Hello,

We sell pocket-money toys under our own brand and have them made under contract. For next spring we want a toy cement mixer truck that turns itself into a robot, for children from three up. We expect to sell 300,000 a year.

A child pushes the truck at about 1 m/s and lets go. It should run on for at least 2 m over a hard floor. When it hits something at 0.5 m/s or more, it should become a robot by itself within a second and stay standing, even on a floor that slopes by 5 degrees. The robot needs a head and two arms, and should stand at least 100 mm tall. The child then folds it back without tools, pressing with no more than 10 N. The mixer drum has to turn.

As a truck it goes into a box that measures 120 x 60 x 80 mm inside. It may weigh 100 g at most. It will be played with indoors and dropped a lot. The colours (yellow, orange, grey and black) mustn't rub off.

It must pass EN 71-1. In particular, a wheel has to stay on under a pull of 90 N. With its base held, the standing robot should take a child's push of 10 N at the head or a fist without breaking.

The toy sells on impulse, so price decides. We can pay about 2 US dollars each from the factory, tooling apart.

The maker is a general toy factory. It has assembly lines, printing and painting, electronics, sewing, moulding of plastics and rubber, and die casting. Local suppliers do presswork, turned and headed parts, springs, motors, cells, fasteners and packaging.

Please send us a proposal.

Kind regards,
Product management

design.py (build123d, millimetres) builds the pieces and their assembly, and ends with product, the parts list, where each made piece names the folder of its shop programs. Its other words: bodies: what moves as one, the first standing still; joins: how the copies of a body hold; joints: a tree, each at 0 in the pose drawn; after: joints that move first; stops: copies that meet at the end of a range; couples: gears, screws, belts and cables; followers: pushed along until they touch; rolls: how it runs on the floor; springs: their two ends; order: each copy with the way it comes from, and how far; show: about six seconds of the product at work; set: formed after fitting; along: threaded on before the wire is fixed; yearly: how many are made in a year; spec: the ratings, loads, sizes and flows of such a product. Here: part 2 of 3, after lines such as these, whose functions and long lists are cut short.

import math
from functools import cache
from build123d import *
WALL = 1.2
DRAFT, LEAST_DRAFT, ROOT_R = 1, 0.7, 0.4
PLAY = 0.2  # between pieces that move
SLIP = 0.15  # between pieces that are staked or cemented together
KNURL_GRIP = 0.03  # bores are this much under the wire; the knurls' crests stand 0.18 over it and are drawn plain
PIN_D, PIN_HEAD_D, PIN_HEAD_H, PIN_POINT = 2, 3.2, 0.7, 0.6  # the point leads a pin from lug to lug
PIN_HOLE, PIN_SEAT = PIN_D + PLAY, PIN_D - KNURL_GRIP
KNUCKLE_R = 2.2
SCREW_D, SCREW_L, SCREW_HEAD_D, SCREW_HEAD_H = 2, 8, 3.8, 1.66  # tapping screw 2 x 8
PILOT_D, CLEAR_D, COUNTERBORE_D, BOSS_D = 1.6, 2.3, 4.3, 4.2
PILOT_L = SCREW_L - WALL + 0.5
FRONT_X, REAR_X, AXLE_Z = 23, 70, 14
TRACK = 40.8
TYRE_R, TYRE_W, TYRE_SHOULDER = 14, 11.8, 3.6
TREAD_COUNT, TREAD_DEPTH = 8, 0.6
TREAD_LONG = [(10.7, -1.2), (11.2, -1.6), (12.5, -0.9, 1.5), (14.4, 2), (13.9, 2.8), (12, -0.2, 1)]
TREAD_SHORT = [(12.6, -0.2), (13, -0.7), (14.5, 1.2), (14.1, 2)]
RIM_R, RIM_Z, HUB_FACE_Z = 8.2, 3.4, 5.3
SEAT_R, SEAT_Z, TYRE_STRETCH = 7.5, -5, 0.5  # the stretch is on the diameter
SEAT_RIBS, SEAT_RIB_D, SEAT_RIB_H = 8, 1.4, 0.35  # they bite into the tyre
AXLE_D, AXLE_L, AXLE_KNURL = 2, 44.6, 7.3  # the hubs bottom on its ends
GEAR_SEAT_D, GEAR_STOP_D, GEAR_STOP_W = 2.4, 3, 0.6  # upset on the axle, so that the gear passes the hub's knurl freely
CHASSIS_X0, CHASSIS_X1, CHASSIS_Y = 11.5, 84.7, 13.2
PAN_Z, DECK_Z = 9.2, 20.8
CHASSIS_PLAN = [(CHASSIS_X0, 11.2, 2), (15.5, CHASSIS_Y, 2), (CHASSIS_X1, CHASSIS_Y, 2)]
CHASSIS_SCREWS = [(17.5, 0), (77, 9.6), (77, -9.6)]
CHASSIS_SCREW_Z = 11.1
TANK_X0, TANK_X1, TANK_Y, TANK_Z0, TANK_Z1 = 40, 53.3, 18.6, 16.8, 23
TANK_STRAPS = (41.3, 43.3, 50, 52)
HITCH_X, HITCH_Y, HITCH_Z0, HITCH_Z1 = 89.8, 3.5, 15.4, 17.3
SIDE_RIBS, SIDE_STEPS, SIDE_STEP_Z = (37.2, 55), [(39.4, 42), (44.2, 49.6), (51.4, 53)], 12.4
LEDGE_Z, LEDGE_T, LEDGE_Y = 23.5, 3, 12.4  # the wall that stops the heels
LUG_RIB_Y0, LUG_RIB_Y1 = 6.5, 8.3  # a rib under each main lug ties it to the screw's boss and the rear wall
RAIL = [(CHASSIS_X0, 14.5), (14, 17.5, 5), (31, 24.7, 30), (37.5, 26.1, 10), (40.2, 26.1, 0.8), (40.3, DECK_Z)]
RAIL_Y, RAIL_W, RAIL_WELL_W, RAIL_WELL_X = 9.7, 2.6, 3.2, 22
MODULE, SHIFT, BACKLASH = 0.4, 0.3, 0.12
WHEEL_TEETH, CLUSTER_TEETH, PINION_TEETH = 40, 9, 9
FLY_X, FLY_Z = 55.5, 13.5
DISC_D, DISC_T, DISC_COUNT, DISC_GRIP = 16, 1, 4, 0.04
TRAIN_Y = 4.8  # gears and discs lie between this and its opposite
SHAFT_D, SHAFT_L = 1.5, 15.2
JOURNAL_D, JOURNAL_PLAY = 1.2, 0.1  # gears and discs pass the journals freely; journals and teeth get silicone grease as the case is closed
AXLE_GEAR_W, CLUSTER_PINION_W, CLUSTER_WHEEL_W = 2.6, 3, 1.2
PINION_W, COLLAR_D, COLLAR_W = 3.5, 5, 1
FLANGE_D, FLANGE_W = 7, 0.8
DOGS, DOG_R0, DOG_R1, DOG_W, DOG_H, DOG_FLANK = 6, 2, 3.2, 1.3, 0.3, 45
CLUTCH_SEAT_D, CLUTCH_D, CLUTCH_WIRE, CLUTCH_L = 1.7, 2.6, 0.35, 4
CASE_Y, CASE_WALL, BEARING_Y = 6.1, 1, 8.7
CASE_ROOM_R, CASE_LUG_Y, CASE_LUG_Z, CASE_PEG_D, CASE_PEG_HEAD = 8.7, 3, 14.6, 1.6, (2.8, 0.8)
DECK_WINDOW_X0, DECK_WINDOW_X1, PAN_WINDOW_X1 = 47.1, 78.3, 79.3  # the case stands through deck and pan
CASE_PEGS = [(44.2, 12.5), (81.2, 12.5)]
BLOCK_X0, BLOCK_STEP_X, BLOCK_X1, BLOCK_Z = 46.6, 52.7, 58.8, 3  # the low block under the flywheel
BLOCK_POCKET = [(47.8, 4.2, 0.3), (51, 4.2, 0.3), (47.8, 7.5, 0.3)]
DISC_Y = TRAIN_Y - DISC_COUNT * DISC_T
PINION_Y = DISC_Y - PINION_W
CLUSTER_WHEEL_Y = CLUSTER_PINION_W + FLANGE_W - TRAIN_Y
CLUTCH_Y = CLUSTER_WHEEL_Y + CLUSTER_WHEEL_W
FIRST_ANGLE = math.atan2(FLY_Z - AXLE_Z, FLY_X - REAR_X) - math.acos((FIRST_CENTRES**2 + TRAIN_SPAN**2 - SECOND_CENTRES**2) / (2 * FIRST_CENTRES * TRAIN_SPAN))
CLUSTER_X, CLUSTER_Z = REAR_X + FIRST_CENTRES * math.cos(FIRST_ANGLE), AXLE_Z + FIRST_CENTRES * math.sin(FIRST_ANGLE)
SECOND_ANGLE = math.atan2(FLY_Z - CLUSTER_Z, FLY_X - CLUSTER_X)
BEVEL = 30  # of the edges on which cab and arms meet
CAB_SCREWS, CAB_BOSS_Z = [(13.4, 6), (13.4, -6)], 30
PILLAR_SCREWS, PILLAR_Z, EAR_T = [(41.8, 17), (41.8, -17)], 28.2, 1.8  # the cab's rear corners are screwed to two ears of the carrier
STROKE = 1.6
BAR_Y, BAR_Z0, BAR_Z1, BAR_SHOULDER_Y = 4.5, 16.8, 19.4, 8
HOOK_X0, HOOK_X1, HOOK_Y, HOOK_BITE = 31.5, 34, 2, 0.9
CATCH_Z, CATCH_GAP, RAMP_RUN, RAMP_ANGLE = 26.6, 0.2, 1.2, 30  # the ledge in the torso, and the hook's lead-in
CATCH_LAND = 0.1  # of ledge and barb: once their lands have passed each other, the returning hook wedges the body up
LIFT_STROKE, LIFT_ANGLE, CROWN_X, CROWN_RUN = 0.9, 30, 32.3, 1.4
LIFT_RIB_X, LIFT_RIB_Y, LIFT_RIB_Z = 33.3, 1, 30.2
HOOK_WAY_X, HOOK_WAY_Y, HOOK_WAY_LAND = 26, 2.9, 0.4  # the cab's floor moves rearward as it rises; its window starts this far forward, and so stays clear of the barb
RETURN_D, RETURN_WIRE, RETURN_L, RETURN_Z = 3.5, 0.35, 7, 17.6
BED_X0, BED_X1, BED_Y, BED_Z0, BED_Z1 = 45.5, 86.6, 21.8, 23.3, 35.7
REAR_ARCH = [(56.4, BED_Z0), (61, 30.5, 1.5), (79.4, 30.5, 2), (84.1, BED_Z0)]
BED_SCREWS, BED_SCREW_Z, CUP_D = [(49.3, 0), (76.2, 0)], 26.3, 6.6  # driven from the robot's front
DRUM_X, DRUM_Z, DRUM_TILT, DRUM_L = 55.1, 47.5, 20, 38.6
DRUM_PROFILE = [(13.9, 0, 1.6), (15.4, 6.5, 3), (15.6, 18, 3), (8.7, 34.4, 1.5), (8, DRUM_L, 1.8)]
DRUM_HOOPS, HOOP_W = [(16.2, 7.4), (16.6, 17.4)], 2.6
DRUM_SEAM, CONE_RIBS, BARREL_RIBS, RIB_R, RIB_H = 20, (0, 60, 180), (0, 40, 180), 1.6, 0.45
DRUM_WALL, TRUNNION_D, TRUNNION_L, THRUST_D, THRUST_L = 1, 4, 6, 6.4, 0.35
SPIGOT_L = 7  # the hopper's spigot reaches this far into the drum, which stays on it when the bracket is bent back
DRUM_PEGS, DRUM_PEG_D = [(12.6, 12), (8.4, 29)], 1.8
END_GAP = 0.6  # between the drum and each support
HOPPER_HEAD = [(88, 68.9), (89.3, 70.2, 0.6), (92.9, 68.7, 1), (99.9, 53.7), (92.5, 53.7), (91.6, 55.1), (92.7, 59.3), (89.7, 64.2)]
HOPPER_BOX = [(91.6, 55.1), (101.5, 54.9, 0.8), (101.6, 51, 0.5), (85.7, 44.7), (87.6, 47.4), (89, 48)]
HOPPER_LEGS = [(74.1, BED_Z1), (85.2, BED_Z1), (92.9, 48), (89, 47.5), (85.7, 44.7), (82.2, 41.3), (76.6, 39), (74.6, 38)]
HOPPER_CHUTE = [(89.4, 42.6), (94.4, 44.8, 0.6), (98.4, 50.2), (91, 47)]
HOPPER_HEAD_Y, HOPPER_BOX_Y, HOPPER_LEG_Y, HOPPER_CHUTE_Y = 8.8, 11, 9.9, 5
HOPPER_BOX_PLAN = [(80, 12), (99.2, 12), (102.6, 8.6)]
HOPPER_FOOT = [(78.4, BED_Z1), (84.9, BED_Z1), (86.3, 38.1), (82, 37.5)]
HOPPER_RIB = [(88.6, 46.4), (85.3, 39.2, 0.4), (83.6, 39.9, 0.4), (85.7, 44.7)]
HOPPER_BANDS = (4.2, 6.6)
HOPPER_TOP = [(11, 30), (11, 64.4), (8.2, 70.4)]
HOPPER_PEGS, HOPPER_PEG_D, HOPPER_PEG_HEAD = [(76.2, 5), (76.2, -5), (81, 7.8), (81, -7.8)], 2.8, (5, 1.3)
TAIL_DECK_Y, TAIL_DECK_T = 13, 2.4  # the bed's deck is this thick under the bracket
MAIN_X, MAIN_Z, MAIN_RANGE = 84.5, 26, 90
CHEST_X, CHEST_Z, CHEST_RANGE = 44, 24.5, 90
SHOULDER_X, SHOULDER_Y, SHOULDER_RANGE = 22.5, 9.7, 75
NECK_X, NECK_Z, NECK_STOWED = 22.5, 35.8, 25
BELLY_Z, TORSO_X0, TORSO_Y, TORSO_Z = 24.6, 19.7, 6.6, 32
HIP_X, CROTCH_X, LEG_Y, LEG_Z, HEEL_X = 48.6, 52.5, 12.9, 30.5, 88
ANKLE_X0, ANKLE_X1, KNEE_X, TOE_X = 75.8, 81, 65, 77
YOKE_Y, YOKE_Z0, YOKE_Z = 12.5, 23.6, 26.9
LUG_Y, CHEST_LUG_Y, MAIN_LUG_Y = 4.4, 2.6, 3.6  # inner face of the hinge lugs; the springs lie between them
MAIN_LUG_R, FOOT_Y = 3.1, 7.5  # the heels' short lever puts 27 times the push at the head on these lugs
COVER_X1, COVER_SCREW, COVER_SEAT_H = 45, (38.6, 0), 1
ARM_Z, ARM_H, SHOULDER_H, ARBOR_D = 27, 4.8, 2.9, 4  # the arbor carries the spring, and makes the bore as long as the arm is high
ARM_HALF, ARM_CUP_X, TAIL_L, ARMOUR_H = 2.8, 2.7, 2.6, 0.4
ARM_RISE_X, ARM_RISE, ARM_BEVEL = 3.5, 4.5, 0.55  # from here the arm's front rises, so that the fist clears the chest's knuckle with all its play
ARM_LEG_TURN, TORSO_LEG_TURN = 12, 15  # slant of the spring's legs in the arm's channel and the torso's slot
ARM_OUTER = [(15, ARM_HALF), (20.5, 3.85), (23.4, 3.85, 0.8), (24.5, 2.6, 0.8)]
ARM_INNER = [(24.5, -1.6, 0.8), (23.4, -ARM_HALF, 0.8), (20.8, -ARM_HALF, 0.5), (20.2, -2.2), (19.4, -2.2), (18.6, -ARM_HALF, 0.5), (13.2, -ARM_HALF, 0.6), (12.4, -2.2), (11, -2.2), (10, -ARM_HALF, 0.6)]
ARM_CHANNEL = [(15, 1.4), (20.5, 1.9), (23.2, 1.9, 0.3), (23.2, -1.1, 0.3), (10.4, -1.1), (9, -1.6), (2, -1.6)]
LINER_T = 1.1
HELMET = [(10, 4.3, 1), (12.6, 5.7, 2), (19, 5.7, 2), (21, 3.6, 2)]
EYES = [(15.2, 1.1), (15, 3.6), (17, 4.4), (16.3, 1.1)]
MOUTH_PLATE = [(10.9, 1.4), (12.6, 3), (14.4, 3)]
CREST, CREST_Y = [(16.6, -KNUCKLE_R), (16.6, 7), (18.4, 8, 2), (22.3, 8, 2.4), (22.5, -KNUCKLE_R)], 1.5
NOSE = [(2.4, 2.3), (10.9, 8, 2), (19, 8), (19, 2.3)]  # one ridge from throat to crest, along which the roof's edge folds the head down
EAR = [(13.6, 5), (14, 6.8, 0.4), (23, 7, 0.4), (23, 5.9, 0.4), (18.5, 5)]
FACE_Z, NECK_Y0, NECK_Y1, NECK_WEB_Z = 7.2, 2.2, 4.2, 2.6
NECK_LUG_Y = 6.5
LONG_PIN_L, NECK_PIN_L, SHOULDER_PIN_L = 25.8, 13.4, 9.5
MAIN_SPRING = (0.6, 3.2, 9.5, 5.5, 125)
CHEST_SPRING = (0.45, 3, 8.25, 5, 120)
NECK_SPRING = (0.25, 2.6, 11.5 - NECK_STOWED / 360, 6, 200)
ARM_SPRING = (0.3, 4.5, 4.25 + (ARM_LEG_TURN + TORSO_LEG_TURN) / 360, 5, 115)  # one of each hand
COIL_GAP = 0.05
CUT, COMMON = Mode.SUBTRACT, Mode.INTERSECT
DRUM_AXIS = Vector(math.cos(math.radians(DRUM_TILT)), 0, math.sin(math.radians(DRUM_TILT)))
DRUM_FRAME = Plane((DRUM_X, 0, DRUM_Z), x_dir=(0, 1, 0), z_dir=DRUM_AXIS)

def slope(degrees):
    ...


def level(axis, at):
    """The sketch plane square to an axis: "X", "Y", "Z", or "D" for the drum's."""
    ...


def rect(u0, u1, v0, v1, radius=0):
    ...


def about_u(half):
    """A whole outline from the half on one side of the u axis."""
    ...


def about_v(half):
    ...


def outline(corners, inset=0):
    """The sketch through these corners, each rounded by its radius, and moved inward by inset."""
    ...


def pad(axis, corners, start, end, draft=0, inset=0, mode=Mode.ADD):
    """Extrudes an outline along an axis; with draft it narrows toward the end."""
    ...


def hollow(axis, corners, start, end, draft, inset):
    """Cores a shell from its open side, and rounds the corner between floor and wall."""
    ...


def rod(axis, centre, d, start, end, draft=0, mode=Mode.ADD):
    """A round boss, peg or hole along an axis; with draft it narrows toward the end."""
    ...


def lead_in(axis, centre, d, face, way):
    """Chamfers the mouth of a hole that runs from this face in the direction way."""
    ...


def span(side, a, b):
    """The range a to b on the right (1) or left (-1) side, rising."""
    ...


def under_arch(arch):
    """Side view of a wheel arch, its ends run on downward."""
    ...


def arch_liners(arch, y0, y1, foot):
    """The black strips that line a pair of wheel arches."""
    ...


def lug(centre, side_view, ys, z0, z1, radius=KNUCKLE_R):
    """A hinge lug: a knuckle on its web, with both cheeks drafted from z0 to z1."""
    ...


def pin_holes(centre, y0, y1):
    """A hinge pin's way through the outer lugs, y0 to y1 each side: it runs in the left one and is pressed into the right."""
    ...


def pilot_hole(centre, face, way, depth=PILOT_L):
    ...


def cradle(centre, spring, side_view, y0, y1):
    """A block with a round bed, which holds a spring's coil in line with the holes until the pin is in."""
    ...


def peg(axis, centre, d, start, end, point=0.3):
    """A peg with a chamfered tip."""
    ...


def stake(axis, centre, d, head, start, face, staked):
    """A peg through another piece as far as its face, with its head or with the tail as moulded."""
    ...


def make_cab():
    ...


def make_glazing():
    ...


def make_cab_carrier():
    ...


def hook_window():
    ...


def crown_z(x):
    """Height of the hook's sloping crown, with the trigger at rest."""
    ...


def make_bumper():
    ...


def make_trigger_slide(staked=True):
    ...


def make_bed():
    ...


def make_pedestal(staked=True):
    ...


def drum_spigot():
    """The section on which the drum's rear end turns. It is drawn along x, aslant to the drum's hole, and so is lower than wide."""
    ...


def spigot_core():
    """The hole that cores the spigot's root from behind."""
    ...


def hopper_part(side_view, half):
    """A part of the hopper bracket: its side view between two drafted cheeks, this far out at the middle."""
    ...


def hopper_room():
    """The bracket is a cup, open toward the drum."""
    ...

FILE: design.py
def make_hopper_bracket(staked=True):
    with BuildPart() as part:
        add(hopper_part(HOPPER_BOX, HOPPER_BOX_Y))
        pad("Z", about_u(HOPPER_BOX_PLAN), BED_Z1, 60, mode=COMMON)
        add(hopper_part(HOPPER_HEAD, HOPPER_HEAD_Y))
        add(hopper_part(HOPPER_LEGS, HOPPER_LEG_Y))
        add(hopper_part(HOPPER_CHUTE, HOPPER_CHUTE_Y))
        add(hopper_part(HOPPER_RIB, HOPPER_LEG_Y + 0.6))
        add(hopper_part(HOPPER_FOOT, HOPPER_LEG_Y + 0.4))
        for k, height in enumerate(HOPPER_BANDS, 1):  # two bands round the hopper's mouth
            with BuildPart():
                pad("D", rect(-12, 12, height, 15), 33, 46)
                add(hopper_part(HOPPER_HEAD, HOPPER_HEAD_Y + 0.3 * k), mode=COMMON)
        pad("X", about_v(HOPPER_TOP), 70, 110, LEAST_DRAFT, -0.25, COMMON)
        add(hopper_room(), mode=CUT)
        spigot, end = drum_spigot(), (DRUM_FRAME.origin + DRUM_AXIS * DRUM_L).X
        with BuildPart():
            pad("X", spigot, end + 6, end - SPIGOT_L, LEAST_DRAFT, -6 * slope(LEAST_DRAFT))
            chamfer(faces().sort_by(Axis.X)[0].edges(), 0.5)
            with BuildPart():  # the shoulder that the drum's collar runs against
                pad("X", spigot, end + 6, end - 2, DRAFT, -0.7)
                split(bisect_by=level("D", DRUM_L + END_GAP), keep=Keep.TOP)
            split(bisect_by=level("D", DRUM_L + 4.2), keep=Keep.BOTTOM)
        add(spigot_core(), mode=CUT)
        for centre in HOPPER_PEGS:
            stake("Z", centre, HOPPER_PEG_D, HOPPER_PEG_HEAD, BED_Z1, BED_Z1 - TAIL_DECK_T, staked)
    return part.part


def drum_volume(inset=0):
    """Half the drum, on the +y side of its axis z."""
    with BuildPart() as body:
        revolve(Plane.XZ * outline([(-inset, -0.3), *DRUM_PROFILE, (-inset, DRUM_L + 0.2)], inset), Axis.Z, 180)
    return body.part


def make_drum_half():
    _, barrel_start, barrel_end, collar, _ = (Vector(r, 0, z) - Vector(RIB_R - RIB_H, 0, 0) for r, z, _ in DRUM_PROFILE)
    ribs = [(barrel_start + (0, 0, 1), barrel_end, BARREL_RIBS), (barrel_end + (-0.1, 0, 0), barrel_end + (collar - barrel_end) * 0.92, CONE_RIBS)]
    with BuildPart() as part:
        add(drum_volume())
        for r, z in DRUM_HOOPS:
            revolve(Plane.XZ * outline([(r - 1.5, z - HOOP_W / 2), (r, z - HOOP_W / 4, 0.6), (r, z + HOOP_W / 4, 0.6), (r - 1.5, z + HOOP_W / 2)]), Axis.Z, 180)
        for start, end, angles in ribs:
            bead = Solid.make_cylinder(RIB_R, (end - start).length, Plane(start, x_dir=(0, 1, 0), z_dir=end - start))
            add([bead.rotate(Axis(start, end - start), 90).rotate(Axis.Z, angle) for angle in angles])
        peg("Z", (0, 0), TRUNNION_D, 0.5, -TRUNNION_L)
        rod("Z", (0, 0), THRUST_D, 0.3, -THRUST_L)  # the drum runs on these collars, clear of the bed and the supports
        rod("Z", (0, 0), THRUST_D, DRUM_L - 0.3, DRUM_L + THRUST_L)
        split(bisect_by=Plane.XZ, keep=Keep.BOTTOM)
        add(drum_volume(DRUM_WALL), mode=CUT)
        rod("Z", (0, 0), TRUNNION_D + 0.3, DRUM_L - 2 * DRUM_WALL, DRUM_L + THRUST_L, mode=CUT)  # for the hopper's spigot
        with BuildPart():
            for x, z in DRUM_PEGS:
                for side in (1, -1):
                    rod("Y", (side * x, z), DRUM_PEG_D + 2.5, 14, 0, DRAFT)
            add(drum_volume(DRUM_WALL / 2), mode=COMMON)
        for x, z in DRUM_PEGS:  # pegs on one side and sockets on the other, so that both halves are alike
            peg("Y", (x, z), DRUM_PEG_D, 0, -2.6)
            rod("Y", (-x, z), DRUM_PEG_D + SLIP, 0, 3, mode=CUT)
    return part.part


# ---------------------------------------------------------------- chassis and motor
def axle_bearings(end):
    """Blocks inside the side walls, from the parting to end, with half of each axle's hole."""
    for x in (FRONT_X, REAR_X):
        for side in (1, -1):
            pad("Z", rect(x - 2.2, x + 2.2, *span(side, CHASSIS_Y - 2.6, CHASSIS_Y - 0.6)), end, AXLE_Z, LEAST_DRAFT)
        rod("Y", (x, AXLE_Z), AXLE_D + PLAY, -15, 15, mode=CUT)


def rail_well(side, grown=0):
    """The trough in the deck's front that a skid lies in; its floor is the start of the rail, and its mouth is flared."""
    (x0, z0), (x1, z1, _) = RAIL[:2]
    y0, y1 = RAIL_Y - RAIL_WELL_W / 2, RAIL_Y + RAIL_WELL_W / 2
    with BuildPart() as well:
        pad("X", [(side * y, z) for y, z in [(y0 + 0.1, 12), (y0, DECK_Z - 0.6), (y0 - 0.6, DECK_Z), (y0 - 0.6, 24), (y1 + 0.6, 24), (y1 + 0.6, DECK_Z), (y1, DECK_Z - 0.6), (y1 - 0.1, 12)]], 5, RAIL_WELL_X + 1, inset=-grown)
        pad("Z", rect(5, x1, *span(side, RAIL_Y, CHASSIS_Y + 1)), 24, 12, DRAFT, -grown)
        pad("Y", [(x0 - (x1 - x0), z0 - (z1 - z0)), *RAIL[1:3], (RAIL[2][0] + 10, RAIL[2][1] + 2), (RAIL[2][0] + 10, 40), (x0 - (x1 - x0), 40)], -20, 20, inset=-grown, mode=COMMON)
    return well.part


def make_chassis_deck():
    ceiling, window_y = DECK_Z - WALL, CASE_Y + PLAY
    with BuildPart() as part:
        pad("Z", about_u(CHASSIS_PLAN), AXLE_Z, DECK_Z, DRAFT)
        for side in (1, -1):  # tanks with their straps
            pad("Z", rect(TANK_X0, TANK_X1, *span(side, CHASSIS_Y - 1, TANK_Y), 0.8), TANK_Z0, DECK_Z, DRAFT)
            pad("Z", rect(TANK_X0 + 0.1, TANK_X1 - 0.1, *span(side, TANK_Y - 1.5, TANK_Y - 0.1), 0.5), DECK_Z, TANK_Z1, DRAFT)
            pad("Z", rect(TANK_X0 + 0.5, TANK_X1 - 0.5, *span(side, TANK_Y - 0.6, TANK_Y + 0.3)), TANK_Z0, TANK_Z0 + 1.9)
            for x in TANK_STRAPS:
                pad("Z", rect(x - 0.55, x + 0.55, *span(side, TANK_Y - 0.6, TANK_Y + 0.55)), TANK_Z0, TANK_Z1, DRAFT)
            for x in SIDE_RIBS:
                pad("Z", rect(x - 0.5, x + 0.5, *span(side, CHASSIS_Y - 1, CHASSIS_Y + 0.7)), AXLE_Z, DECK_Z, LEAST_DRAFT)
            pad("Z", rect(TANK_X0 + WALL, TANK_X1 - WALL, *span(side, CHASSIS_Y + 0.1, TANK_Y - WALL), 0.3), TANK_Z0, ceiling, DRAFT, mode=CUT)
        pad("Z", about_u([(CHASSIS_X1 - 0.6, HITCH_Y), (HITCH_X, HITCH_Y - 0.6, 2.5)]), HITCH_Z0, HITCH_Z1)
        rod("Z", (HITCH_X - 2.6, 0), 2.4, HITCH_Z0, HITCH_Z1, mode=CUT)
        hollow("Z", about_u(CHASSIS_PLAN), AXLE_Z, ceiling, DRAFT, WALL)
        for side in (1, -1):  # the skids' rails, which start in wells
            with BuildPart():
                add(rail_well(side, WALL - 0.2))
                pad("Z", about_u(CHASSIS_PLAN), AXLE_Z, DECK_Z, DRAFT, WALL / 2, COMMON)
            add(rail_well(side), mode=CUT)
            with BuildPart():
                pad("Y", [*RAIL, (RAIL[-1][0], AXLE_Z), (RAIL[0][0], AXLE_Z)], -20, 20)
                pad("Z", rect(RAIL_WELL_X - 2, 50, *span(side, RAIL_Y - RAIL_W / 2, RAIL_Y + RAIL_W / 2)), DECK_Z, 30, DRAFT, mode=COMMON)
        axle_bearings(ceiling)
        for centre in CHASSIS_SCREWS:
            rod("Z", centre, BOSS_D, ceiling, CHASSIS_SCREW_Z + WALL, DRAFT)
            if centre[1]:  # tied to the side wall, and under the main lug to the rear wall
                side = math.copysign(1, centre[1])
                pad("Z", rect(centre[0] - 1.5, centre[0] + 1.5, *span(side, abs(centre[1]), CHASSIS_Y - 0.6)), ceiling, AXLE_Z, LEAST_DRAFT)
                pad("Z", rect(centre[0] - 0.5, CHASSIS_X1 - 0.6, *span(side, LUG_RIB_Y0, LUG_RIB_Y1)), ceiling, AXLE_Z, LEAST_DRAFT)
            pilot_hole(centre, CHASSIS_SCREW_Z + WALL, 1)
        # the trigger's way
        pad("X", rect(-BAR_Y - PLAY, BAR_Y + PLAY, AXLE_Z, ceiling), CHASSIS_X0 - 1, CHASSIS_X0 + 2, mode=CUT)
        for side in (1, -1):
            pad("Z", rect(HOOK_X0 - 6, HOOK_X1, *span(side, BAR_Y + PLAY, BAR_Y + PLAY + 1)), ceiling, BAR_Z0 + 0.3)
            pad("Z", rect(HOOK_X1 + STROKE + 1.4, HOOK_X1 + RETURN_L, *span(side, RETURN_D / 2 + PLAY, RETURN_D / 2 + PLAY + 1)), ceiling, RETURN_Z - 0.8)
        pad("Z", rect(HOOK_X1 + RETURN_L, HOOK_X1 + RETURN_L + WALL, -3, 3), ceiling, RETURN_Z - RETURN_D / 2 - 0.3, LEAST_DRAFT)
        pad("Z", hook_window(), ceiling, DECK_Z, mode=CUT)
        # the motor's place
        pad("Z", rect(DECK_WINDOW_X0, DECK_WINDOW_X1, -window_y, window_y, 0.3), ceiling, DECK_Z, mode=CUT)
        pad("Z", rect(CLUSTER_X - 2.4, CLUSTER_X + 2.4, -BEARING_Y - 0.3, BEARING_Y + 0.3, 0.5), ceiling, DECK_Z, mode=CUT)
        for x, _ in CASE_PEGS:
            pad("Z", rect(x - 0.6, x + 0.6, -CASE_LUG_Y, CASE_LUG_Y), ceiling, CASE_LUG_Z, LEAST_DRAFT)
        # main hinge
        with BuildPart():
            pad("Z", rect(MAIN_X - LEDGE_T, MAIN_X, -LEDGE_Y, LEDGE_Y), DECK_Z, LEDGE_Z)
            pad("Z", about_u(CHASSIS_PLAN), DECK_Z, LEDGE_Z, inset=0.15, mode=COMMON)
        for side in (1, -1):
            web = [(DECK_WINDOW_X1 + 0.4, DECK_Z), (DECK_WINDOW_X1 + 1, LEDGE_Z + 0.6), (MAIN_X - MAIN_LUG_R - 0.05, BELLY_Z - PLAY), (MAIN_X - MAIN_LUG_R, MAIN_Z), (MAIN_X, MAIN_Z), (MAIN_X, DECK_Z)]
            add(lug((MAIN_X, MAIN_Z), web, span(side, MAIN_LUG_Y, FOOT_Y - 0.1), DECK_Z, 30, MAIN_LUG_R))
            tie = [(CHASSIS_X1 - 0.6, AXLE_Z), (CHASSIS_X1, AXLE_Z), (CHASSIS_X1 + 0.15, LEDGE_Z), (CHASSIS_X1 - 0.6, LEDGE_Z)]  # from the lug down the rear wall
            pad("Y", tie, *span(side, MAIN_LUG_Y + 0.04, FOOT_Y - 0.14))
            pad("Z", rect(HIP_X + 1.5, HIP_X + 3, *span(side, TORSO_Y + 1.4, LEG_Y - 1.4)), DECK_Z, BELLY_Z, DRAFT)  # the hips rest on it
        rod("Y", (MAIN_X, MAIN_Z), PIN_HOLE, -FOOT_Y, FOOT_Y, mode=CUT)
        lead_in("Y", (MAIN_X, MAIN_Z), PIN_HOLE, 0.1 - FOOT_Y, 1)
        spring_x = MAIN_X - MAIN_SPRING[3]
        pad("Z", rect(spring_x - 0.5, spring_x + 1.2, -MAIN_LUG_Y - 0.3, MAIN_LUG_Y + 0.3), DECK_Z, MAIN_Z - coil_radius(MAIN_SPRING), DRAFT)
        bed = rect(MAIN_X - LEDGE_T, MAIN_X, LEDGE_Z, MAIN_Z - 0.3)  # the gap between this and the right lug is the leg's slot
        add(cradle((MAIN_X, MAIN_Z), MAIN_SPRING, bed, -MAIN_LUG_Y - 0.1, MAIN_LUG_Y - 1.1))
    return part.part


def make_chassis_pan():
    floor, window_y = PAN_Z + WALL, CASE_Y + PLAY
    with BuildPart() as part:
        pad("Z", about_u(CHASSIS_PLAN), AXLE_Z, PAN_Z, 2)
        chamfer(part.faces().sort_by(Axis.Z)[0].edges(), 0.4)
        for side in (1, -1):  # steps under the tanks
            for x0, x1 in SIDE_STEPS:
                pad("Z", rect(x0, x1, *span(side, CHASSIS_Y - 0.6, CHASSIS_Y + 0.6)), AXLE_Z, SIDE_STEP_Z, 2)
        hollow("Z", about_u(CHASSIS_PLAN), AXLE_Z, floor, 2, WALL)
        axle_bearings(floor)
        for centre in CHASSIS_SCREWS:
            rod("Z", centre, COUNTERBORE_D + 2.2, floor, CHASSIS_SCREW_Z + WALL + 0.9, DRAFT)
            rod("Z", centre, BOSS_D + 0.1, CHASSIS_SCREW_Z + WALL, AXLE_Z, mode=CUT)
            rod("Z", centre, COUNTERBORE_D, PAN_Z, CHASSIS_SCREW_Z, mode=CUT)
            rod("Z", centre, CLEAR_D, CHASSIS_SCREW_Z, AXLE_Z, mode=CUT)
        pad("Z", rect(CHASSIS_X0 + 0.1, CHASSIS_X0 + WALL, -BAR_Y, BAR_Y), AXLE_Z, BAR_Z0 - 0.1, LEAST_DRAFT)  # this carries the trigger
        for side in (1, -1):  # and so do these, right under the hook
            pad("Z", rect(HOOK_X0 - 3, HOOK_X1 + STROKE, *span(side, BAR_Y - 0.2 - WALL, BAR_Y - 0.2)), floor, BAR_Z0 - 0.1, LEAST_DRAFT)
        pad("Z", rect(HOOK_X1 + STROKE + 0.5, HOOK_X1 + RETURN_L - 0.3, -0.6, 0.6), floor, RETURN_Z - RETURN_D / 2 - 0.1, LEAST_DRAFT)  # this carries its spring
        pad("Z", rect(BLOCK_X0 - 0.5, PAN_WINDOW_X1, -window_y, window_y, 0.3), PAN_Z, AXLE_Z, mode=CUT)
        pad("Z", rect(BLOCK_X0 - 0.5, BLOCK_STEP_X + 0.3, -window_y - 0.6, window_y + 0.6, 0.3), PAN_Z, floor, mode=CUT)
    return part.part


def case_outline():
    """The three shafts' centres; the case lies round them at an even distance."""
    return [(FLY_X, FLY_Z, 0.01), (REAR_X, AXLE_Z, 0.01), (CLUSTER_X, CLUSTER_Z, 0.01)]


def gear_case(side, staked=True):
    with BuildPart() as part:
        pad("Y", case_outline(), 0, side * CASE_Y, DRAFT, -CASE_ROOM_R - CASE_WALL)
        pad("Y", rect(BLOCK_X0, BLOCK_X1, BLOCK_Z, PAN_Z + 2, 0.6), 0, side * CASE_Y, DRAFT)
        pad("Y", rect(BLOCK_X0 + 0.3, BLOCK_STEP_X, BLOCK_Z + 0.3, PAN_Z - 0.2, 0.4), side * CASE_Y, side * (CASE_Y + 0.6), 10)
        for x, z in CASE_PEGS:
            pad("Y", rect(x - 2, x + 2, PAN_Z + WALL, CASE_LUG_Z, 0.6), 0, side * CASE_LUG_Y, LEAST_DRAFT)
        hollow("Y", case_outline(), 0, side * (CASE_Y - CASE_WALL), DRAFT, -CASE_ROOM_R)
        pad("Y", BLOCK_POCKET, 0, side * (CASE_Y - CASE_WALL), DRAFT, mode=CUT)
        for centre in ((FLY_X, FLY_Z), (CLUSTER_X, CLUSTER_Z)):
            rod("Y", centre, JOURNAL_D + 2.7, side * CASE_Y, side * BEARING_Y, 5)
            rod("Y", centre, JOURNAL_D + JOURNAL_PLAY, 0, side * (SHAFT_L / 2 + SLIP), mode=CUT)
        rod("Y", (REAR_X, AXLE_Z), AXLE_D + PLAY, 0, side * BEARING_Y, mode=CUT)
        for centre in CASE_PEGS:
            if side < 0:
                stake("Y", centre, CASE_PEG_D, CASE_PEG_HEAD, 0, CASE_LUG_Y, staked)
            else:
                rod("Y", centre, CASE_PEG_D + SLIP, 0, CASE_LUG_Y, mode=CUT)
    return part.part


def make_gear_case_left(staked=True):
    return gear_case(-1, staked)


def make_gear_case_right():
    return gear_case(1)


def gear_sketch(teeth, shift):
    """Involute teeth of 20 degrees, the first on the x axis."""
    pitch, pressure = MODULE * teeth / 2, math.radians(20)
    base, root, tip = pitch * math.cos(pressure), pitch - MODULE * (1.3 - shift), pitch + MODULE * (0.95 + shift)
    half = (MODULE * (math.pi / 2 + 2 * shift * math.tan(pressure)) - BACKLASH / 2) / (2 * pitch) + math.tan(pressure) - pressure
    rolls = [math.acos(base / tip) * k / 4 for k in range(5)]
    side = [(base / math.cos(roll), half - math.tan(roll) + roll) for roll in rolls]
    edges = []
    for k in range(teeth):
        def at(radius, angle):
            return Vector(radius, 0).rotate(Axis.Z, 360 * k / teeth + math.degrees(angle))

        edges += [
            Edge.make_line(at(root, -half), at(base, -half)),
            Edge.make_spline([at(r, -a) for r, a in side]),
            Edge.make_three_point_arc(at(tip, -side[-1][1]), at(tip, 0), at(tip, side[-1][1])),
            Edge.make_spline([at(r, a) for r, a in reversed(side)]),
            Edge.make_line(at(base, half), at(root, half)),
            Edge.make_three_point_arc(at(root, half), at(root, math.pi / teeth), at(root, 2 * math.pi / teeth - half)),
        ]
    return Face(Wire(edges))


def make_axle_gear():
    with BuildPart() as part:
        extrude(gear_sketch(WHEEL_TEETH, -SHIFT), amount=AXLE_GEAR_W, dir=(0, 0, 1))
        rod("Z", (0, 0), GEAR_SEAT_D - KNURL_GRIP, 0, AXLE_GEAR_W, mode=CUT)
    return part.part


def dogs(face, spare=0, mode=Mode.ADD):
    """The clutch's ring of dogs on this face, or with some room to spare their notches."""
    half, height = DOG_W / 2 + spare / 2, DOG_H + spare
    flank = height / slope(DOG_FLANK)
    dog = Solid.extrude(level("X", DOG_R0 - 2 * spare) * outline(about_v([(half, face), (half - flank, face + height)])), (DOG_R1 - DOG_R0 + 4 * spare, 0, 0))
    add([dog.rotate(Axis.Z, 360 * k / DOGS) for k in range(DOGS)], mode=mode)

def make_cluster_pinion():
    face = CLUSTER_PINION_W + FLANGE_W
    with BuildPart() as part:
        extrude(gear_sketch(CLUSTER_TEETH, SHIFT), amount=CLUSTER_PINION_W, dir=(0, 0, 1))
        rod("Z", (0, 0), FLANGE_D, CLUSTER_PINION_W, face)
        dogs(face)
        rod("Z", (0, 0), SHAFT_D - KNURL_GRIP, 0, face, mode=CUT)
    return part.part


def make_cluster_gear():
    with BuildPart() as part:
        extrude(gear_sketch(WHEEL_TEETH, -SHIFT), amount=CLUSTER_WHEEL_W, dir=(0, 0, 1))
        dogs(0, 0.05, CUT)
        rod("Z", (0, 0), CLUTCH_SEAT_D + JOURNAL_PLAY, 0, CLUSTER_WHEEL_W, mode=CUT)
    return part.part


def make_pinion():
    with BuildPart() as part:
        rod("Z", (0, 0), COLLAR_D, 0, COLLAR_W)
        extrude(level("Z", COLLAR_W) * gear_sketch(PINION_TEETH, SHIFT), amount=PINION_W - COLLAR_W, dir=(0, 0, 1))
        rod("Z", (0, 0), SHAFT_D - KNURL_GRIP, 0, PINION_W, mode=CUT)
    return part.part


def make_flywheel_disc():
    with BuildPart() as part:
        with BuildSketch():
            Circle(DISC_D / 2)
            Circle((SHAFT_D - DISC_GRIP) / 2, mode=CUT)
        extrude(amount=DISC_T)
    return part.part


# shafts along z: the diameter of each step, and where it ends
GEAR_SHAFT = [(JOURNAL_D, -TRAIN_Y), (SHAFT_D, TRAIN_Y), (JOURNAL_D, SHAFT_L / 2)]
CLUSTER_SHAFT = [(JOURNAL_D, -TRAIN_Y), (SHAFT_D, CLUSTER_WHEEL_Y), (CLUTCH_SEAT_D, CLUTCH_Y + CLUTCH_L), (CLUTCH_D, TRAIN_Y), (JOURNAL_D, SHAFT_L / 2)]
AXLE = [(AXLE_D, -TRAIN_Y), (GEAR_SEAT_D, AXLE_GEAR_W - TRAIN_Y), (GEAR_STOP_D, AXLE_GEAR_W + GEAR_STOP_W - TRAIN_Y), (AXLE_D, AXLE_L / 2)]


def shaft_profile(steps):
    """Half the section of a stepped shaft with chamfered ends."""
    end, corners = steps[-1][1], []
    for (d, to), start in zip(steps, [0.2 - end, *(to for _, to in steps)]):
        corners += [(d / 2, start), (d / 2, min(to, end - 0.2))]
    return [(0, -end), (corners[0][0] - 0.2, -end), *corners, (corners[-1][0] - 0.2, end), (0, end)]


def shaft(steps):
    with BuildPart() as part:
        revolve(Plane.XZ * outline(shaft_profile(steps)), Axis.Z)
    return part.part


def make_gear_shaft():
    return shaft(GEAR_SHAFT)


def make_cluster_shaft():
    return shaft(CLUSTER_SHAFT)


def make_axle():
    return shaft(AXLE)


# ---------------------------------------------------------------- wheels; z points outward from the middle of the tyre
HUB_END_Z = CHASSIS_Y + 0.25 - TRACK / 2
HUB_FACE = [(RIM_R - 0.05, HUB_FACE_Z, 0.4), (6.7, HUB_FACE_Z, 0.6), (5.2, 3.8, 0.8), (3.9, 3.8, 0.4), (3.3, 5, 0.6), (1.7, 5.1), (1.5, 4.8), (0, 4.8)]
HUB_INSIDE = [(2.2, HUB_END_Z), (2.4, 2.4, ROOT_R), (5.2, 2.4, ROOT_R), (SEAT_R - WALL - 0.1, 3.2, ROOT_R), (SEAT_R - WALL, SEAT_Z)]


def make_hub():
    bore_end = AXLE_L / 2 - TRACK / 2  # pressed home, the hubs leave the chassis 0.5 of play
    with BuildPart() as part:
        revolve(Plane.XZ * outline([(0, HUB_END_Z), *HUB_INSIDE, (SEAT_R - 0.4, SEAT_Z), (SEAT_R - 0.07, SEAT_Z + 0.6), (SEAT_R + 0.03, RIM_Z), (RIM_R, RIM_Z), *HUB_FACE]), Axis.Z)
        for k in range(SEAT_RIBS):
            rod("Z", tuple(Vector(SEAT_R + SEAT_RIB_H - SEAT_RIB_D / 2, 0).rotate(Axis.Z, 360 * (k + 0.5) / SEAT_RIBS))[:2], SEAT_RIB_D, RIM_Z, SEAT_Z + 2, DRAFT)
        rod("Z", (0, 0), AXLE_D - KNURL_GRIP, HUB_END_Z, bore_end, mode=CUT)
        lead_in("Z", (0, 0), AXLE_D - KNURL_GRIP, HUB_END_Z, 1)
    return part.part


def tyre_ring(inset=0):
    half, bore = TYRE_W / 2, SEAT_R - TYRE_STRETCH / 2
    section = [(bore - inset, -half + 0.5), (10, -half, 3), (TYRE_R - 0.2, -half + 0.4, TYRE_SHOULDER - 0.6), (TYRE_R + 0.03, 0, 20), (TYRE_R - 0.2, half - 0.4, TYRE_SHOULDER - 0.6), (10, half, 3), (bore - inset, half - 0.5)]
    with BuildPart() as ring:
        revolve(Plane.XZ * outline(section, inset), Axis.Z)
    return ring.part


def make_tyre():
    # solid, which keeps the standing robot's weight low and ahead of the rear axle
    with BuildPart() as part:
        add(tyre_ring())
        for side, stagger in ((1, 0), (-1, 0.25)):
            for groove, phase in ((TREAD_LONG, 0), (TREAD_SHORT, 0.5)):
                sketch = level("Z", side * 0.4) * outline(groove)
                extrude([sketch.rotate(Axis.Z, 360 * (k + phase + stagger) / TREAD_COUNT) for k in range(TREAD_COUNT)], amount=TYRE_W, dir=(0, 0, side), mode=CUT)
        add(tyre_ring(TREAD_DEPTH))
        rod("Z", (0, 0), 2 * RIM_R + 0.5, TYRE_W / 2, RIM_Z, 4, CUT)
    return part.part


# ---------------------------------------------------------------- the robot
def coil_radius(spring):
    return (spring[0] + spring[1]) / 2


def stowed(along, out):
    """Side view of a point of the head as it lies in the cab."""
    point = Vector(along, out).rotate(Axis.Z, NECK_STOWED)
    return NECK_X + point.X, NECK_Z + point.Y


def frame_rooms():
    """The hollows of torso, pelvis and legs, open toward the robot's back."""
    floor = BELLY_Z + WALL
    spring_x = CHEST_X + coil_radius(CHEST_SPRING)
    with BuildPart() as rooms:
        pad("Z", rect(TORSO_X0 + WALL, spring_x + 0.02, -TORSO_Y + WALL, TORSO_Y - WALL), TORSO_Z, floor, LEAST_DRAFT)
        pad("Z", rect(spring_x + WALL, CROTCH_X - WALL, -TORSO_Y + WALL, TORSO_Y - WALL), TORSO_Z, floor, LEAST_DRAFT)
        for side in (1, -1):
            inside = span(side, TORSO_Y + WALL, LEG_Y - WALL)
            pad("Z", rect(HIP_X + WALL, ANKLE_X1 - WALL, *inside, 0.3), TORSO_Z, floor, LEAST_DRAFT)
    return rooms.part


def ledge_relief():
    """Side view of the slope under the ledge, which matches the hook's lead-in."""
    lip, top = HOOK_X0 - PLAY, CATCH_Z - CATCH_LAND
    return [(lip, top), (lip - (top - BELLY_Z) * slope(RAMP_ANGLE), BELLY_Z), (lip, BELLY_Z)]


def lift_slope():
    """Side view of the slope that the hook's crown lifts, from the rib's nose to the rear edge of the hook's window."""
    return [(x, crown_z(x - LIFT_STROKE)) for x in (LIFT_RIB_X, HOOK_X1 + STROKE + 0.4)]


def make_leg_frame():
    floor, chest, seat = BELLY_Z + WALL, (CHEST_X, CHEST_Z), coil_radius(ARM_SPRING) + 0.01
    with BuildPart() as part:
        pad("Z", rect(TORSO_X0, CROTCH_X, -TORSO_Y, TORSO_Y), BELLY_Z, TORSO_Z, LEAST_DRAFT)
        pad("Z", rect(HIP_X, 60, -10, 10), LEG_Z, 40, mode=CUT)
        pad("Z", rect(HIP_X, CROTCH_X, -TORSO_Y - 1, TORSO_Y + 1), BELLY_Z, LEG_Z, LEAST_DRAFT)
        pad("Z", rect(TORSO_X0 - 0.2, SHOULDER_X + 3, -YOKE_Y, YOKE_Y, 2.8), BELLY_Z, YOKE_Z)
        pad("Z", rect(TORSO_X0 - 0.2, SHOULDER_X + 3, -YOKE_Y, YOKE_Y, 2.8), BELLY_Z, YOKE_Z0, 10)
        pad("Z", rect(ANKLE_X0, ANKLE_X1, -TORSO_Y - 1, TORSO_Y + 1), MAIN_Z + coil_radius(MAIN_SPRING), LEG_Z)  # the main spring lifts this bar
        for side in (1, -1):
            leg = span(side, TORSO_Y, LEG_Y)
            pad("Z", rect(HIP_X, ANKLE_X1, *leg), BELLY_Z, LEG_Z, LEAST_DRAFT)
            foot, low, high = span(side, FOOT_Y, LEG_Y), LEDGE_Z + PLAY, MAIN_Z + MAIN_LUG_R
            with BuildPart():  # foot, with the heel that stops the main hinge
                pad("Y", [(ANKLE_X1 - 1, low), (MAIN_X + MAIN_Z - low, low, MAIN_Z - low - 0.05), (MAIN_X + MAIN_Z - low, MAIN_Z), (HEEL_X, MAIN_Z), (HEEL_X, high, 1), (ANKLE_X1 - 1, high)], *foot)
                pad("Z", rect(TOE_X, 90, *foot), low, high, LEAST_DRAFT, mode=COMMON)
            pad("Z", rect(TOE_X, ANKLE_X1 - 0.1, *foot, 0.6), BELLY_Z, DECK_Z + 1.4, 12, 0.1)
            pad("Z", [(KNEE_X - 3.5, sum(leg) / 2), (KNEE_X - 1.5, leg[1] - 0.4), (KNEE_X + 2.5, leg[1] - 0.4), (KNEE_X + 3.5, sum(leg) / 2), (KNEE_X + 2.5, leg[0] + 0.4), (KNEE_X - 1.5, leg[0] + 0.4)], BELLY_Z, BELLY_Z - 1.4, 25)
            for x0, x1 in ((CROTCH_X + 1, KNEE_X - 4.5), (KNEE_X + 4.5, TOE_X - 1)):  # thigh and shin plates
                pad("Z", rect(x0, x1, leg[0] + 1.2, leg[1] - 1.2, 0.6), BELLY_Z, BELLY_Z - 0.6, 25)
        add(arch_liners(REAR_ARCH, LEG_Y - 0.5, BED_Y, BELLY_Z))
        with BuildPart(mode=CUT):  # under the liners the legs' draft runs the other way
            pad("Y", under_arch(REAR_ARCH), -LEG_Y - 1, LEG_Y + 1, inset=LINER_T)
            pad("Z", rect(0, 100, -LEG_Y + 0.1, LEG_Y - 0.1), LEG_Z, 10, LEAST_DRAFT, mode=CUT)
        add(frame_rooms(), mode=CUT)
        pad("Z", rect(CHEST_X - 2.4, CHEST_X + coil_radius(CHEST_SPRING), -CHEST_LUG_Y, CHEST_LUG_Y), BELLY_Z, floor, mode=CUT)  # the chest spring's pocket
        for side in (1, -1):
            rod("Y", chest, 2 * KNUCKLE_R, side * CHEST_LUG_Y, side * (TORSO_Y - 0.07))
            rod("Z", (SHOULDER_X, side * SHOULDER_Y), PIN_SEAT, YOKE_Z0, YOKE_Z, mode=CUT)
            lead_in("Z", (SHOULDER_X, side * SHOULDER_Y), PIN_SEAT, YOKE_Z, -1)
            slot = [Vector(-out, -along).rotate(Axis.Z, TORSO_LEG_TURN) for out, along in ((seat, 2), (seat, 4.4), (seat - WALL, 4.8), (seat - WALL, 2))]
            pad("Z", [(SHOULDER_X + p.X, side * (SHOULDER_Y + p.Y)) for p in slot], TORSO_Z - 1.4, TORSO_Z, mode=CUT)  # for the arm spring's leg; the cover shuts it
        rod("Y", chest, PIN_HOLE, -TORSO_Y - 1, TORSO_Y + 1, mode=CUT)
        lead_in("Y", chest, PIN_HOLE, -TORSO_Y, 1)
        pin_holes((MAIN_X, MAIN_Z), FOOT_Y, LEG_Y)
        pad("Z", rect(HOOK_X0 - 2.4, HOOK_X0 - 0.2, -TORSO_Y + WALL / 2, TORSO_Y - WALL / 2), floor, CATCH_Z)  # the hook catches on this ledge
        nose, root = lift_slope()
        pad("Z", rect(HOOK_X0 - PLAY, root[0], -HOOK_WAY_Y, HOOK_WAY_Y), BELLY_Z, floor, mode=CUT)
        pad("Y", ledge_relief(), -HOOK_WAY_Y, HOOK_WAY_Y, mode=CUT)
        rod("Z", COVER_SCREW, BOSS_D + 0.1, floor, TORSO_Z, DRAFT)
        with BuildPart():  # the rib that the hook lifts
            pad("Y", [nose, root, (root[0], floor), (COVER_SCREW[0], floor), (COVER_SCREW[0], LIFT_RIB_Z), (nose[0], LIFT_RIB_Z)], -LIFT_RIB_Y, LIFT_RIB_Y)
            pad("Z", rect(HOOK_X0, CHEST_X, -LIFT_RIB_Y, LIFT_RIB_Y), floor, LIFT_RIB_Z, LEAST_DRAFT, mode=COMMON)
        pilot_hole(COVER_SCREW, TORSO_Z, -1, PILOT_L - COVER_SEAT_H)
        rod("Z", BED_SCREWS[0], CUP_D - 0.4, floor, LEG_Z, DRAFT)  # cups that locate the bed's bosses
        rod("Z", BED_SCREWS[0], COUNTERBORE_D, BELLY_Z, BED_SCREW_Z, mode=CUT)
        rod("Z", BED_SCREWS[1], CUP_D, LEG_Z, BED_SCREW_Z, DRAFT)
        for centre in BED_SCREWS:
            rod("Z", centre, BOSS_D + 0.3, LEG_Z, BED_SCREW_Z + WALL, DRAFT, CUT)
            rod("Z", centre, CLEAR_D, BED_SCREW_Z, LEG_Z, mode=CUT)
    return part.part


def make_torso_cover():
    top, neck = TORSO_Z + WALL, (NECK_X, NECK_Z)
    with BuildPart() as part:
        pad("Z", about_u([(TORSO_X0, YOKE_Y, 2.6), (SHOULDER_X + 3, YOKE_Y, 2.6), (SHOULDER_X + 3, TORSO_Y, 0.8), (COVER_X1, TORSO_Y, 0.6)]), TORSO_Z, top)
        for side in (1, -1):
            web = [(NECK_X - KNUCKLE_R - 0.3, top), (NECK_X - KNUCKLE_R, NECK_Z), (NECK_X + KNUCKLE_R, NECK_Z), (NECK_X + KNUCKLE_R + 0.3, top)]
            add(lug(neck, web, span(side, LUG_Y, NECK_LUG_Y), top, 40))
            rod("Z", (SHOULDER_X, side * SHOULDER_Y), PIN_HOLE, TORSO_Z, top, mode=CUT)
            pad("Z", rect(SHOULDER_X + 4, CHEST_X - 2, *span(side, TORSO_Y - WALL - 1.1, TORSO_Y - WALL - 0.1)), TORSO_Z, TORSO_Z - 1)  # lips inside the torso
            pad("Y", [(NECK_X + 1.5, top), (NECK_X + 1.5, top + 2.2), (COVER_SCREW[0] + 3, top + 0.6), (COVER_SCREW[0] + 3, top)], side * (TORSO_Y - 0.3 - WALL), side * (TORSO_Y - 0.3))  # ribs behind the lugs
        pin_holes(neck, LUG_Y, NECK_LUG_Y)
        add(cradle(neck, NECK_SPRING, rect(NECK_X - 2, NECK_X + 2, top, NECK_Z - 0.7), -1.2, 1.2))
        pad("Z", rect(NECK_X + 4, NECK_X + NECK_SPRING[3] + 0.5, -NECK_Y0 + 0.1, NECK_Y0 - 0.1), top, NECK_Z - coil_radius(NECK_SPRING))  # seat of the spring's leg
        near, far = stowed(7.6, -KNUCKLE_R), stowed(8.9, -KNUCKLE_R)
        pad("Y", [(near[0] - 0.1, top), near, far, (far[0] + 0.1, top)], -NECK_Y1, NECK_Y1)  # the stowed neck rests on it
        rod("Z", COVER_SCREW, BOSS_D + 0.4, top, top + COVER_SEAT_H, 5)
        rod("Z", COVER_SCREW, CLEAR_D, TORSO_Z, top + COVER_SEAT_H, mode=CUT)
    return part.part


def helmet(inset=0):
    with BuildPart() as body:
        pad("Z", about_u(HELMET), -KNUCKLE_R, FACE_Z - inset, 2, inset)
        if not inset:
            chamfer(body.faces().sort_by(Axis.Z)[-1].edges(), 0.5)
    return body.part


def make_head():
    """x runs from the neck's pin to the crest, and the face looks along z."""
    chin = HELMET[0][0] + 1
    with BuildPart() as part:
        add(helmet())
        for side_view, half in ((CREST, CREST_Y), (NOSE, 0.7)):
            with BuildPart():
                pad("Y", side_view, -half, half)
                pad("Z", rect(0, 30, -half, half), -KNUCKLE_R, 10, LEAST_DRAFT, mode=COMMON)
        pad("Z", about_u(MOUTH_PLATE), FACE_Z, FACE_Z + 0.7, 30)
        for side in (1, -1):
            pad("Z", [(x, side * y) for x, y in EYES], FACE_Z, FACE_Z - 0.35, mode=CUT)
            pad("Z", [(x, side * y, *r) for x, y, *r in EAR], -KNUCKLE_R, 2.6, DRAFT)
        with BuildPart():  # neck: a fork, and the web between that the spring lifts
            web = [(0, -KNUCKLE_R), (chin, -KNUCKLE_R), (chin, NECK_WEB_Z), (1.2, NECK_WEB_Z), (0, KNUCKLE_R)]
            add(lug((0, 0), web, (-NECK_Y1, NECK_Y1), -KNUCKLE_R, 4))
            pad("Z", rect(-4, HELMET[0][0], -NECK_Y0, NECK_Y0), -KNUCKLE_R, coil_radius(NECK_SPRING), LEAST_DRAFT, mode=CUT)
            pad("Z", rect(-4, 2.4, -NECK_Y0, NECK_Y0), -KNUCKLE_R, NECK_WEB_Z, LEAST_DRAFT, mode=CUT)
        add(helmet(WALL + 0.1), mode=CUT)
        rod("Y", (0, 0), PIN_HOLE, -NECK_Y1, NECK_Y1, mode=CUT)
        lead_in("Y", (0, 0), PIN_HOLE, -NECK_Y1, 1)
    return part.part


def arm_channel():
    """The hollow in the arm's back; the spring's leg lies on its floor and presses on its outer wall."""
    wall = [tuple(Vector(along, coil_radius(ARM_SPRING) + 0.03).rotate(Axis.Z, -ARM_LEG_TURN))[:2] for along in (1.5, ARM_SPRING[3])]
    return [*wall, *ARM_CHANNEL]


def arm_front(depth=0):
    """The plane of the arm's front, or one that lies this far behind it."""
    return Plane((ARM_RISE_X, 0, 0), x_dir=(1, 0, slope(ARM_RISE)), z_dir=(-slope(ARM_RISE), 0, 1)).offset(depth)


def make_arm_right():
    """x runs from the shoulder's pin to the fist, and the arm swings out toward y."""
    tail = [tuple(Vector(-along, TORSO_Y - SHOULDER_Y - 0.03).rotate(Axis.Z, -SHOULDER_RANGE))[:2] for along in (0, TAIL_L)]  # this flat meets the torso when the arm is out
    front = arm_front()
    with BuildPart() as part:
        pad("Z", [(-1.6, -ARM_HALF, 2), tail[0], (*tail[1], 0.3), (-2.2, ARM_HALF, 1.5), *ARM_OUTER, *ARM_INNER], ARM_H, 0, LEAST_DRAFT)
        split(bisect_by=front, keep=Keep.TOP)
        for side in (1, -1):  # both front edges are bevelled
            edge = front.from_local_coords((0, side * (ARM_HALF - ARM_BEVEL)))
            split(bisect_by=Plane(edge, z_dir=Vector(0, side, 0) - front.z_dir * slope(BEVEL)), keep=Keep.BOTTOM)
        pad("Z", rect(-5, ARM_CUP_X, -4, 4), SHOULDER_H, ARM_H, mode=CUT)  # the spring's place
        rod("Z", (0, 0), ARBOR_D, SHOULDER_H, ARM_H - 0.2)
        rod("Z", (0, 0), ARBOR_D, ARM_H - 0.2, ARM_H, 45)
        pad("Z", arm_channel(), ARM_H, SHOULDER_H, DRAFT, mode=CUT)
        for x0, x1 in ((1.3, 6.3), (9.9, 14.6)):  # armour plates
            loft([arm_front(-rise) * outline(rect(x0, x1, -1.9, 1.5, 0.6), rise * slope(BEVEL)) for rise in (0, ARMOUR_H)], ruled=True)
        for y in (-1.2, 0, 1.2):  # fingers
            extrude(front * outline(rect(18.4, 22, y - 0.2, y + 0.2)), amount=0.3, dir=front.z_dir, mode=CUT)
        pad("Z", rect(15, 17, TORSO_Y - SHOULDER_Y, -ARM_HALF + 0.5), ARM_H, ARM_H - 2.5)  # it meets the torso when the arm is folded
        rod("Z", (0, 0), PIN_HOLE, 0, ARM_H, mode=CUT)
    return part.part


def make_arm_left():
    with BuildPart() as part:
        add(make_arm_right())
        mirror(about=Plane.XZ, mode=Mode.REPLACE)
    return part.part


# ---------------------------------------------------------------- pins, springs and screws
def hinge_pin(length):
    """Headed, and knurled at the tip; the shank runs from z = 0 to length."""
    with BuildPart() as part:
        rod("Z", (0, 0), PIN_HEAD_D, 0, -PIN_HEAD_H)
        fillet(part.faces().sort_by(Axis.Z)[0].edges(), 0.3)
        peg("Z", (0, 0), PIN_D, 0, length, PIN_POINT)
    return part.part


def make_hinge_pin():
    return hinge_pin(LONG_PIN_L)


def make_neck_pin():
    return hinge_pin(NECK_PIN_L)


def make_shoulder_pin():
    return hinge_pin(SHOULDER_PIN_L)


def spring_path(spring, hand=1):
    """Leg, coils and leg of a torsion spring about z, as it sits in the truck; wound right-handed (1) or left-handed (-1)."""
    wire, mean, turns, leg, _ = spring
    pitch = wire + COIL_GAP
    coils = Edge.make_helix(pitch, pitch * turns, mean / 2, center=(0, 0, -pitch * turns / 2), lefthand=hand < 0).rotate(Axis.Z, -90 * hand)
    return [Edge.make_line(coils @ 0 - Vector(leg, 0), coils @ 0), coils, Edge.make_line(coils @ 1, coils @ 1 + Vector(leg, 0).rotate(Axis.Z, 360 * turns * hand))]


def torsion_spring(spring, hand=1):
    first, coils, last = spring_path(spring, hand)
    pieces = math.ceil(2 * spring[2])
    path = Wire([first, *(coils.trim(k / pieces, (k + 1) / pieces) for k in range(pieces)), last])
    with BuildPart() as part:
        with BuildSketch(Plane(first @ 0, z_dir=first % 0)):
            Circle(spring[0] / 2)
        sweep(path=path)
    return part.part


def make_main_spring():
    return torsion_spring(MAIN_SPRING)


def make_chest_spring():
    return torsion_spring(CHEST_SPRING)


def make_neck_spring():
    return torsion_spring(NECK_SPRING)


def make_arm_spring():
    return torsion_spring(ARM_SPRING)


def make_arm_spring_left():
    return torsion_spring(ARM_SPRING, -1)


def coil_spring(d, wire, length):
    with BuildPart() as part:
        with BuildSketch():
            Circle(d / 2)
            Circle(d / 2 - wire, mode=CUT)
        extrude(amount=length)
    return part.part


def make_trigger_spring():
    return coil_spring(RETURN_D, RETURN_WIRE, RETURN_L)


def make_clutch_spring():
    return coil_spring(CLUTCH_D, CLUTCH_WIRE, CLUTCH_L)


def make_screw():
    with BuildPart() as part:
        rod("Z", (0, 0), SCREW_HEAD_D, 0, SCREW_HEAD_H)
        fillet(part.faces().sort_by(Axis.Z)[-1].edges(), 0.7)
        rod("Z", (0, 0), SCREW_D, 0, 1.6 - SCREW_L)
        rod("Z", (0, 0), SCREW_D, 1.6 - SCREW_L, -SCREW_L, 26)
        for half_x, half_y in ((1, 0.25), (0.25, 1)):  # cross recess
            pad("Z", rect(-half_x, half_x, -half_y, half_y), SCREW_HEAD_H, 0.7, mode=CUT)
    return part.part


# ---------------------------------------------------------------- places
def across(x, y, z, angle=0, side=1):
    """A piece's z across the truck, and its x at this angle in the side view."""
    return Location(Plane((x, y, z), x_dir=(math.cos(math.radians(angle)), 0, math.sin(math.radians(angle))), z_dir=(0, side, 0)))


def spring_ends(copy, spring, place, first, last, hand=1):
    path = spring_path(spring, hand)
    return {"copy": copy, "from": [first, list((place * Pos(path[0] @ 0)).position)], "to": [last, list((place * Pos(path[-1] @ 1)).position)]}


AXLE_GEAR_TURN = math.degrees(FIRST_ANGLE)
CLUSTER_TURN = AXLE_GEAR_TURN + 180 + 180 / CLUSTER_TEETH
PINION_TURN = math.degrees(SECOND_ANGLE) + 180 + 180 / PINION_TEETH + (math.degrees(SECOND_ANGLE) - CLUSTER_TURN) * WHEEL_TEETH / PINION_TEETH
WHEELS = [across(x, side * TRACK / 2, AXLE_Z, side=side) for x in (FRONT_X, REAR_X) for side in (-1, 1)]
MAIN_SPRING_AT = across(MAIN_X, 0, MAIN_Z, side=-1)
CHEST_SPRING_AT = across(CHEST_X, 0, CHEST_Z, side=-1)
NECK_SPRING_AT = across(NECK_X, 0, NECK_Z, 180 + NECK_STOWED, side=-1)
ARM_SPRING_Z = ARM_Z + (SHOULDER_H + ARM_H) / 2
LEFT_SPRING_AT, RIGHT_SPRING_AT = (Location((SHOULDER_X, side * SHOULDER_Y, ARM_SPRING_Z), (0, 0, side * (180 - ARM_LEG_TURN))) for side in (-1, 1))
HEAD_DOWN = Rot(180, 0, 0)

if __name__ == "__main__":
    hub, tyre, axle, disc, drum_half = make_hub(), make_tyre(), make_axle(), make_flywheel_disc(), make_drum_half()
    screw, long_pin, shoulder_pin = make_screw(), make_hinge_pin(), make_shoulder_pin()
    assembly = Compound(children=[
        Location() * make_chassis_deck(),  # Chassis deck-1
        Location() * make_chassis_pan(),  # Chassis pan-1
        Location() * make_gear_case_left(),  # Gear case left-1
        Location() * make_gear_case_right(),  # Gear case right-1
        *[across(x, 0, AXLE_Z) * axle for x in (FRONT_X, REAR_X)],  # Axle
        across(REAR_X, -TRAIN_Y, AXLE_Z, AXLE_GEAR_TURN) * make_axle_gear(),  # Axle gear-1
        across(CLUSTER_X, 0, CLUSTER_Z) * make_cluster_shaft(),  # Cluster shaft-1
        across(CLUSTER_X, -TRAIN_Y, CLUSTER_Z, CLUSTER_TURN) * make_cluster_pinion(),  # Cluster pinion-1
        across(CLUSTER_X, CLUSTER_WHEEL_Y, CLUSTER_Z, CLUSTER_TURN) * make_cluster_gear(),  # Cluster gear-1
        across(CLUSTER_X, CLUTCH_Y, CLUSTER_Z) * make_clutch_spring(),  # Clutch spring-1
        across(FLY_X, PINION_Y, FLY_Z, PINION_TURN) * make_pinion(),  # Pinion-1
        across(FLY_X, 0, FLY_Z) * make_gear_shaft(),  # Gear shaft-1
        *[across(FLY_X, DISC_Y + k * DISC_T, FLY_Z) * disc for k in range(DISC_COUNT)],  # Flywheel disc
        *[place * hub for place in WHEELS],  # Hub
        *[place * tyre for place in WHEELS],  # Tyre
        Location() * make_trigger_slide(),  # Trigger slide-1
        Location() * make_bumper(),  # Bumper-1
        Location((HOOK_X1, 0, RETURN_Z), (0, 90, 0)) * make_trigger_spring(),  # Trigger spring-1
        Location() * make_leg_frame(),  # Leg frame-1
        Location() * make_torso_cover(),  # Torso cover-1
        Location() * make_bed(),  # Bed-1
        Location() * make_pedestal(),  # Pedestal-1
        Location() * make_hopper_bracket(),  # Hopper bracket-1
        *[Location(DRUM_FRAME) * Rot(0, 0, turn - DRUM_SEAM) * drum_half for turn in (0, 180)],  # Drum half
        Location() * make_cab_carrier(),  # Cab carrier-1
        Location() * make_cab(),  # Cab-1
        Location() * make_glazing(),  # Glazing-1
        Location((NECK_X, 0, NECK_Z), (0, -NECK_STOWED, 0)) * make_head(),  # Head-1
        Location((SHOULDER_X, -SHOULDER_Y, ARM_Z)) * make_arm_left(),  # Arm left-1
        Location((SHOULDER_X, SHOULDER_Y, ARM_Z)) * make_arm_right(),  # Arm right-1
        *[across(x, -LEG_Y, z) * long_pin for x, z in ((MAIN_X, MAIN_Z), (CHEST_X, CHEST_Z))],  # Hinge pin
        across(NECK_X, -NECK_LUG_Y, NECK_Z) * make_neck_pin(),  # Neck pin-1
        *[Pos(SHOULDER_X, side * SHOULDER_Y, TORSO_Z + WALL) * HEAD_DOWN * shoulder_pin for side in (-1, 1)],  # Shoulder pin
        MAIN_SPRING_AT * make_main_spring(),  # Main spring-1
        CHEST_SPRING_AT * make_chest_spring(),  # Chest spring-1
        NECK_SPRING_AT * make_neck_spring(),  # Neck spring-1
        LEFT_SPRING_AT * make_arm_spring_left(),  # Arm spring left-1
        RIGHT_SPRING_AT * make_arm_spring(),  # Arm spring-1
        *[Pos(*centre, CHASSIS_SCREW_Z) * HEAD_DOWN * screw for centre in CHASSIS_SCREWS],  # Screw
        *[Pos(*centre, CAB_BOSS_Z - WALL) * HEAD_DOWN * screw for centre in CAB_SCREWS],  # Screw
        Pos(*COVER_SCREW, TORSO_Z + WALL + COVER_SEAT_H) * screw,  # Screw-6
        *[Pos(*centre, BED_SCREW_Z) * HEAD_DOWN * screw for centre in BED_SCREWS],  # Screw
        *[Pos(*centre, PILLAR_Z - EAR_T) * HEAD_DOWN * screw for centre in PILLAR_SCREWS],  # Screw
    ])
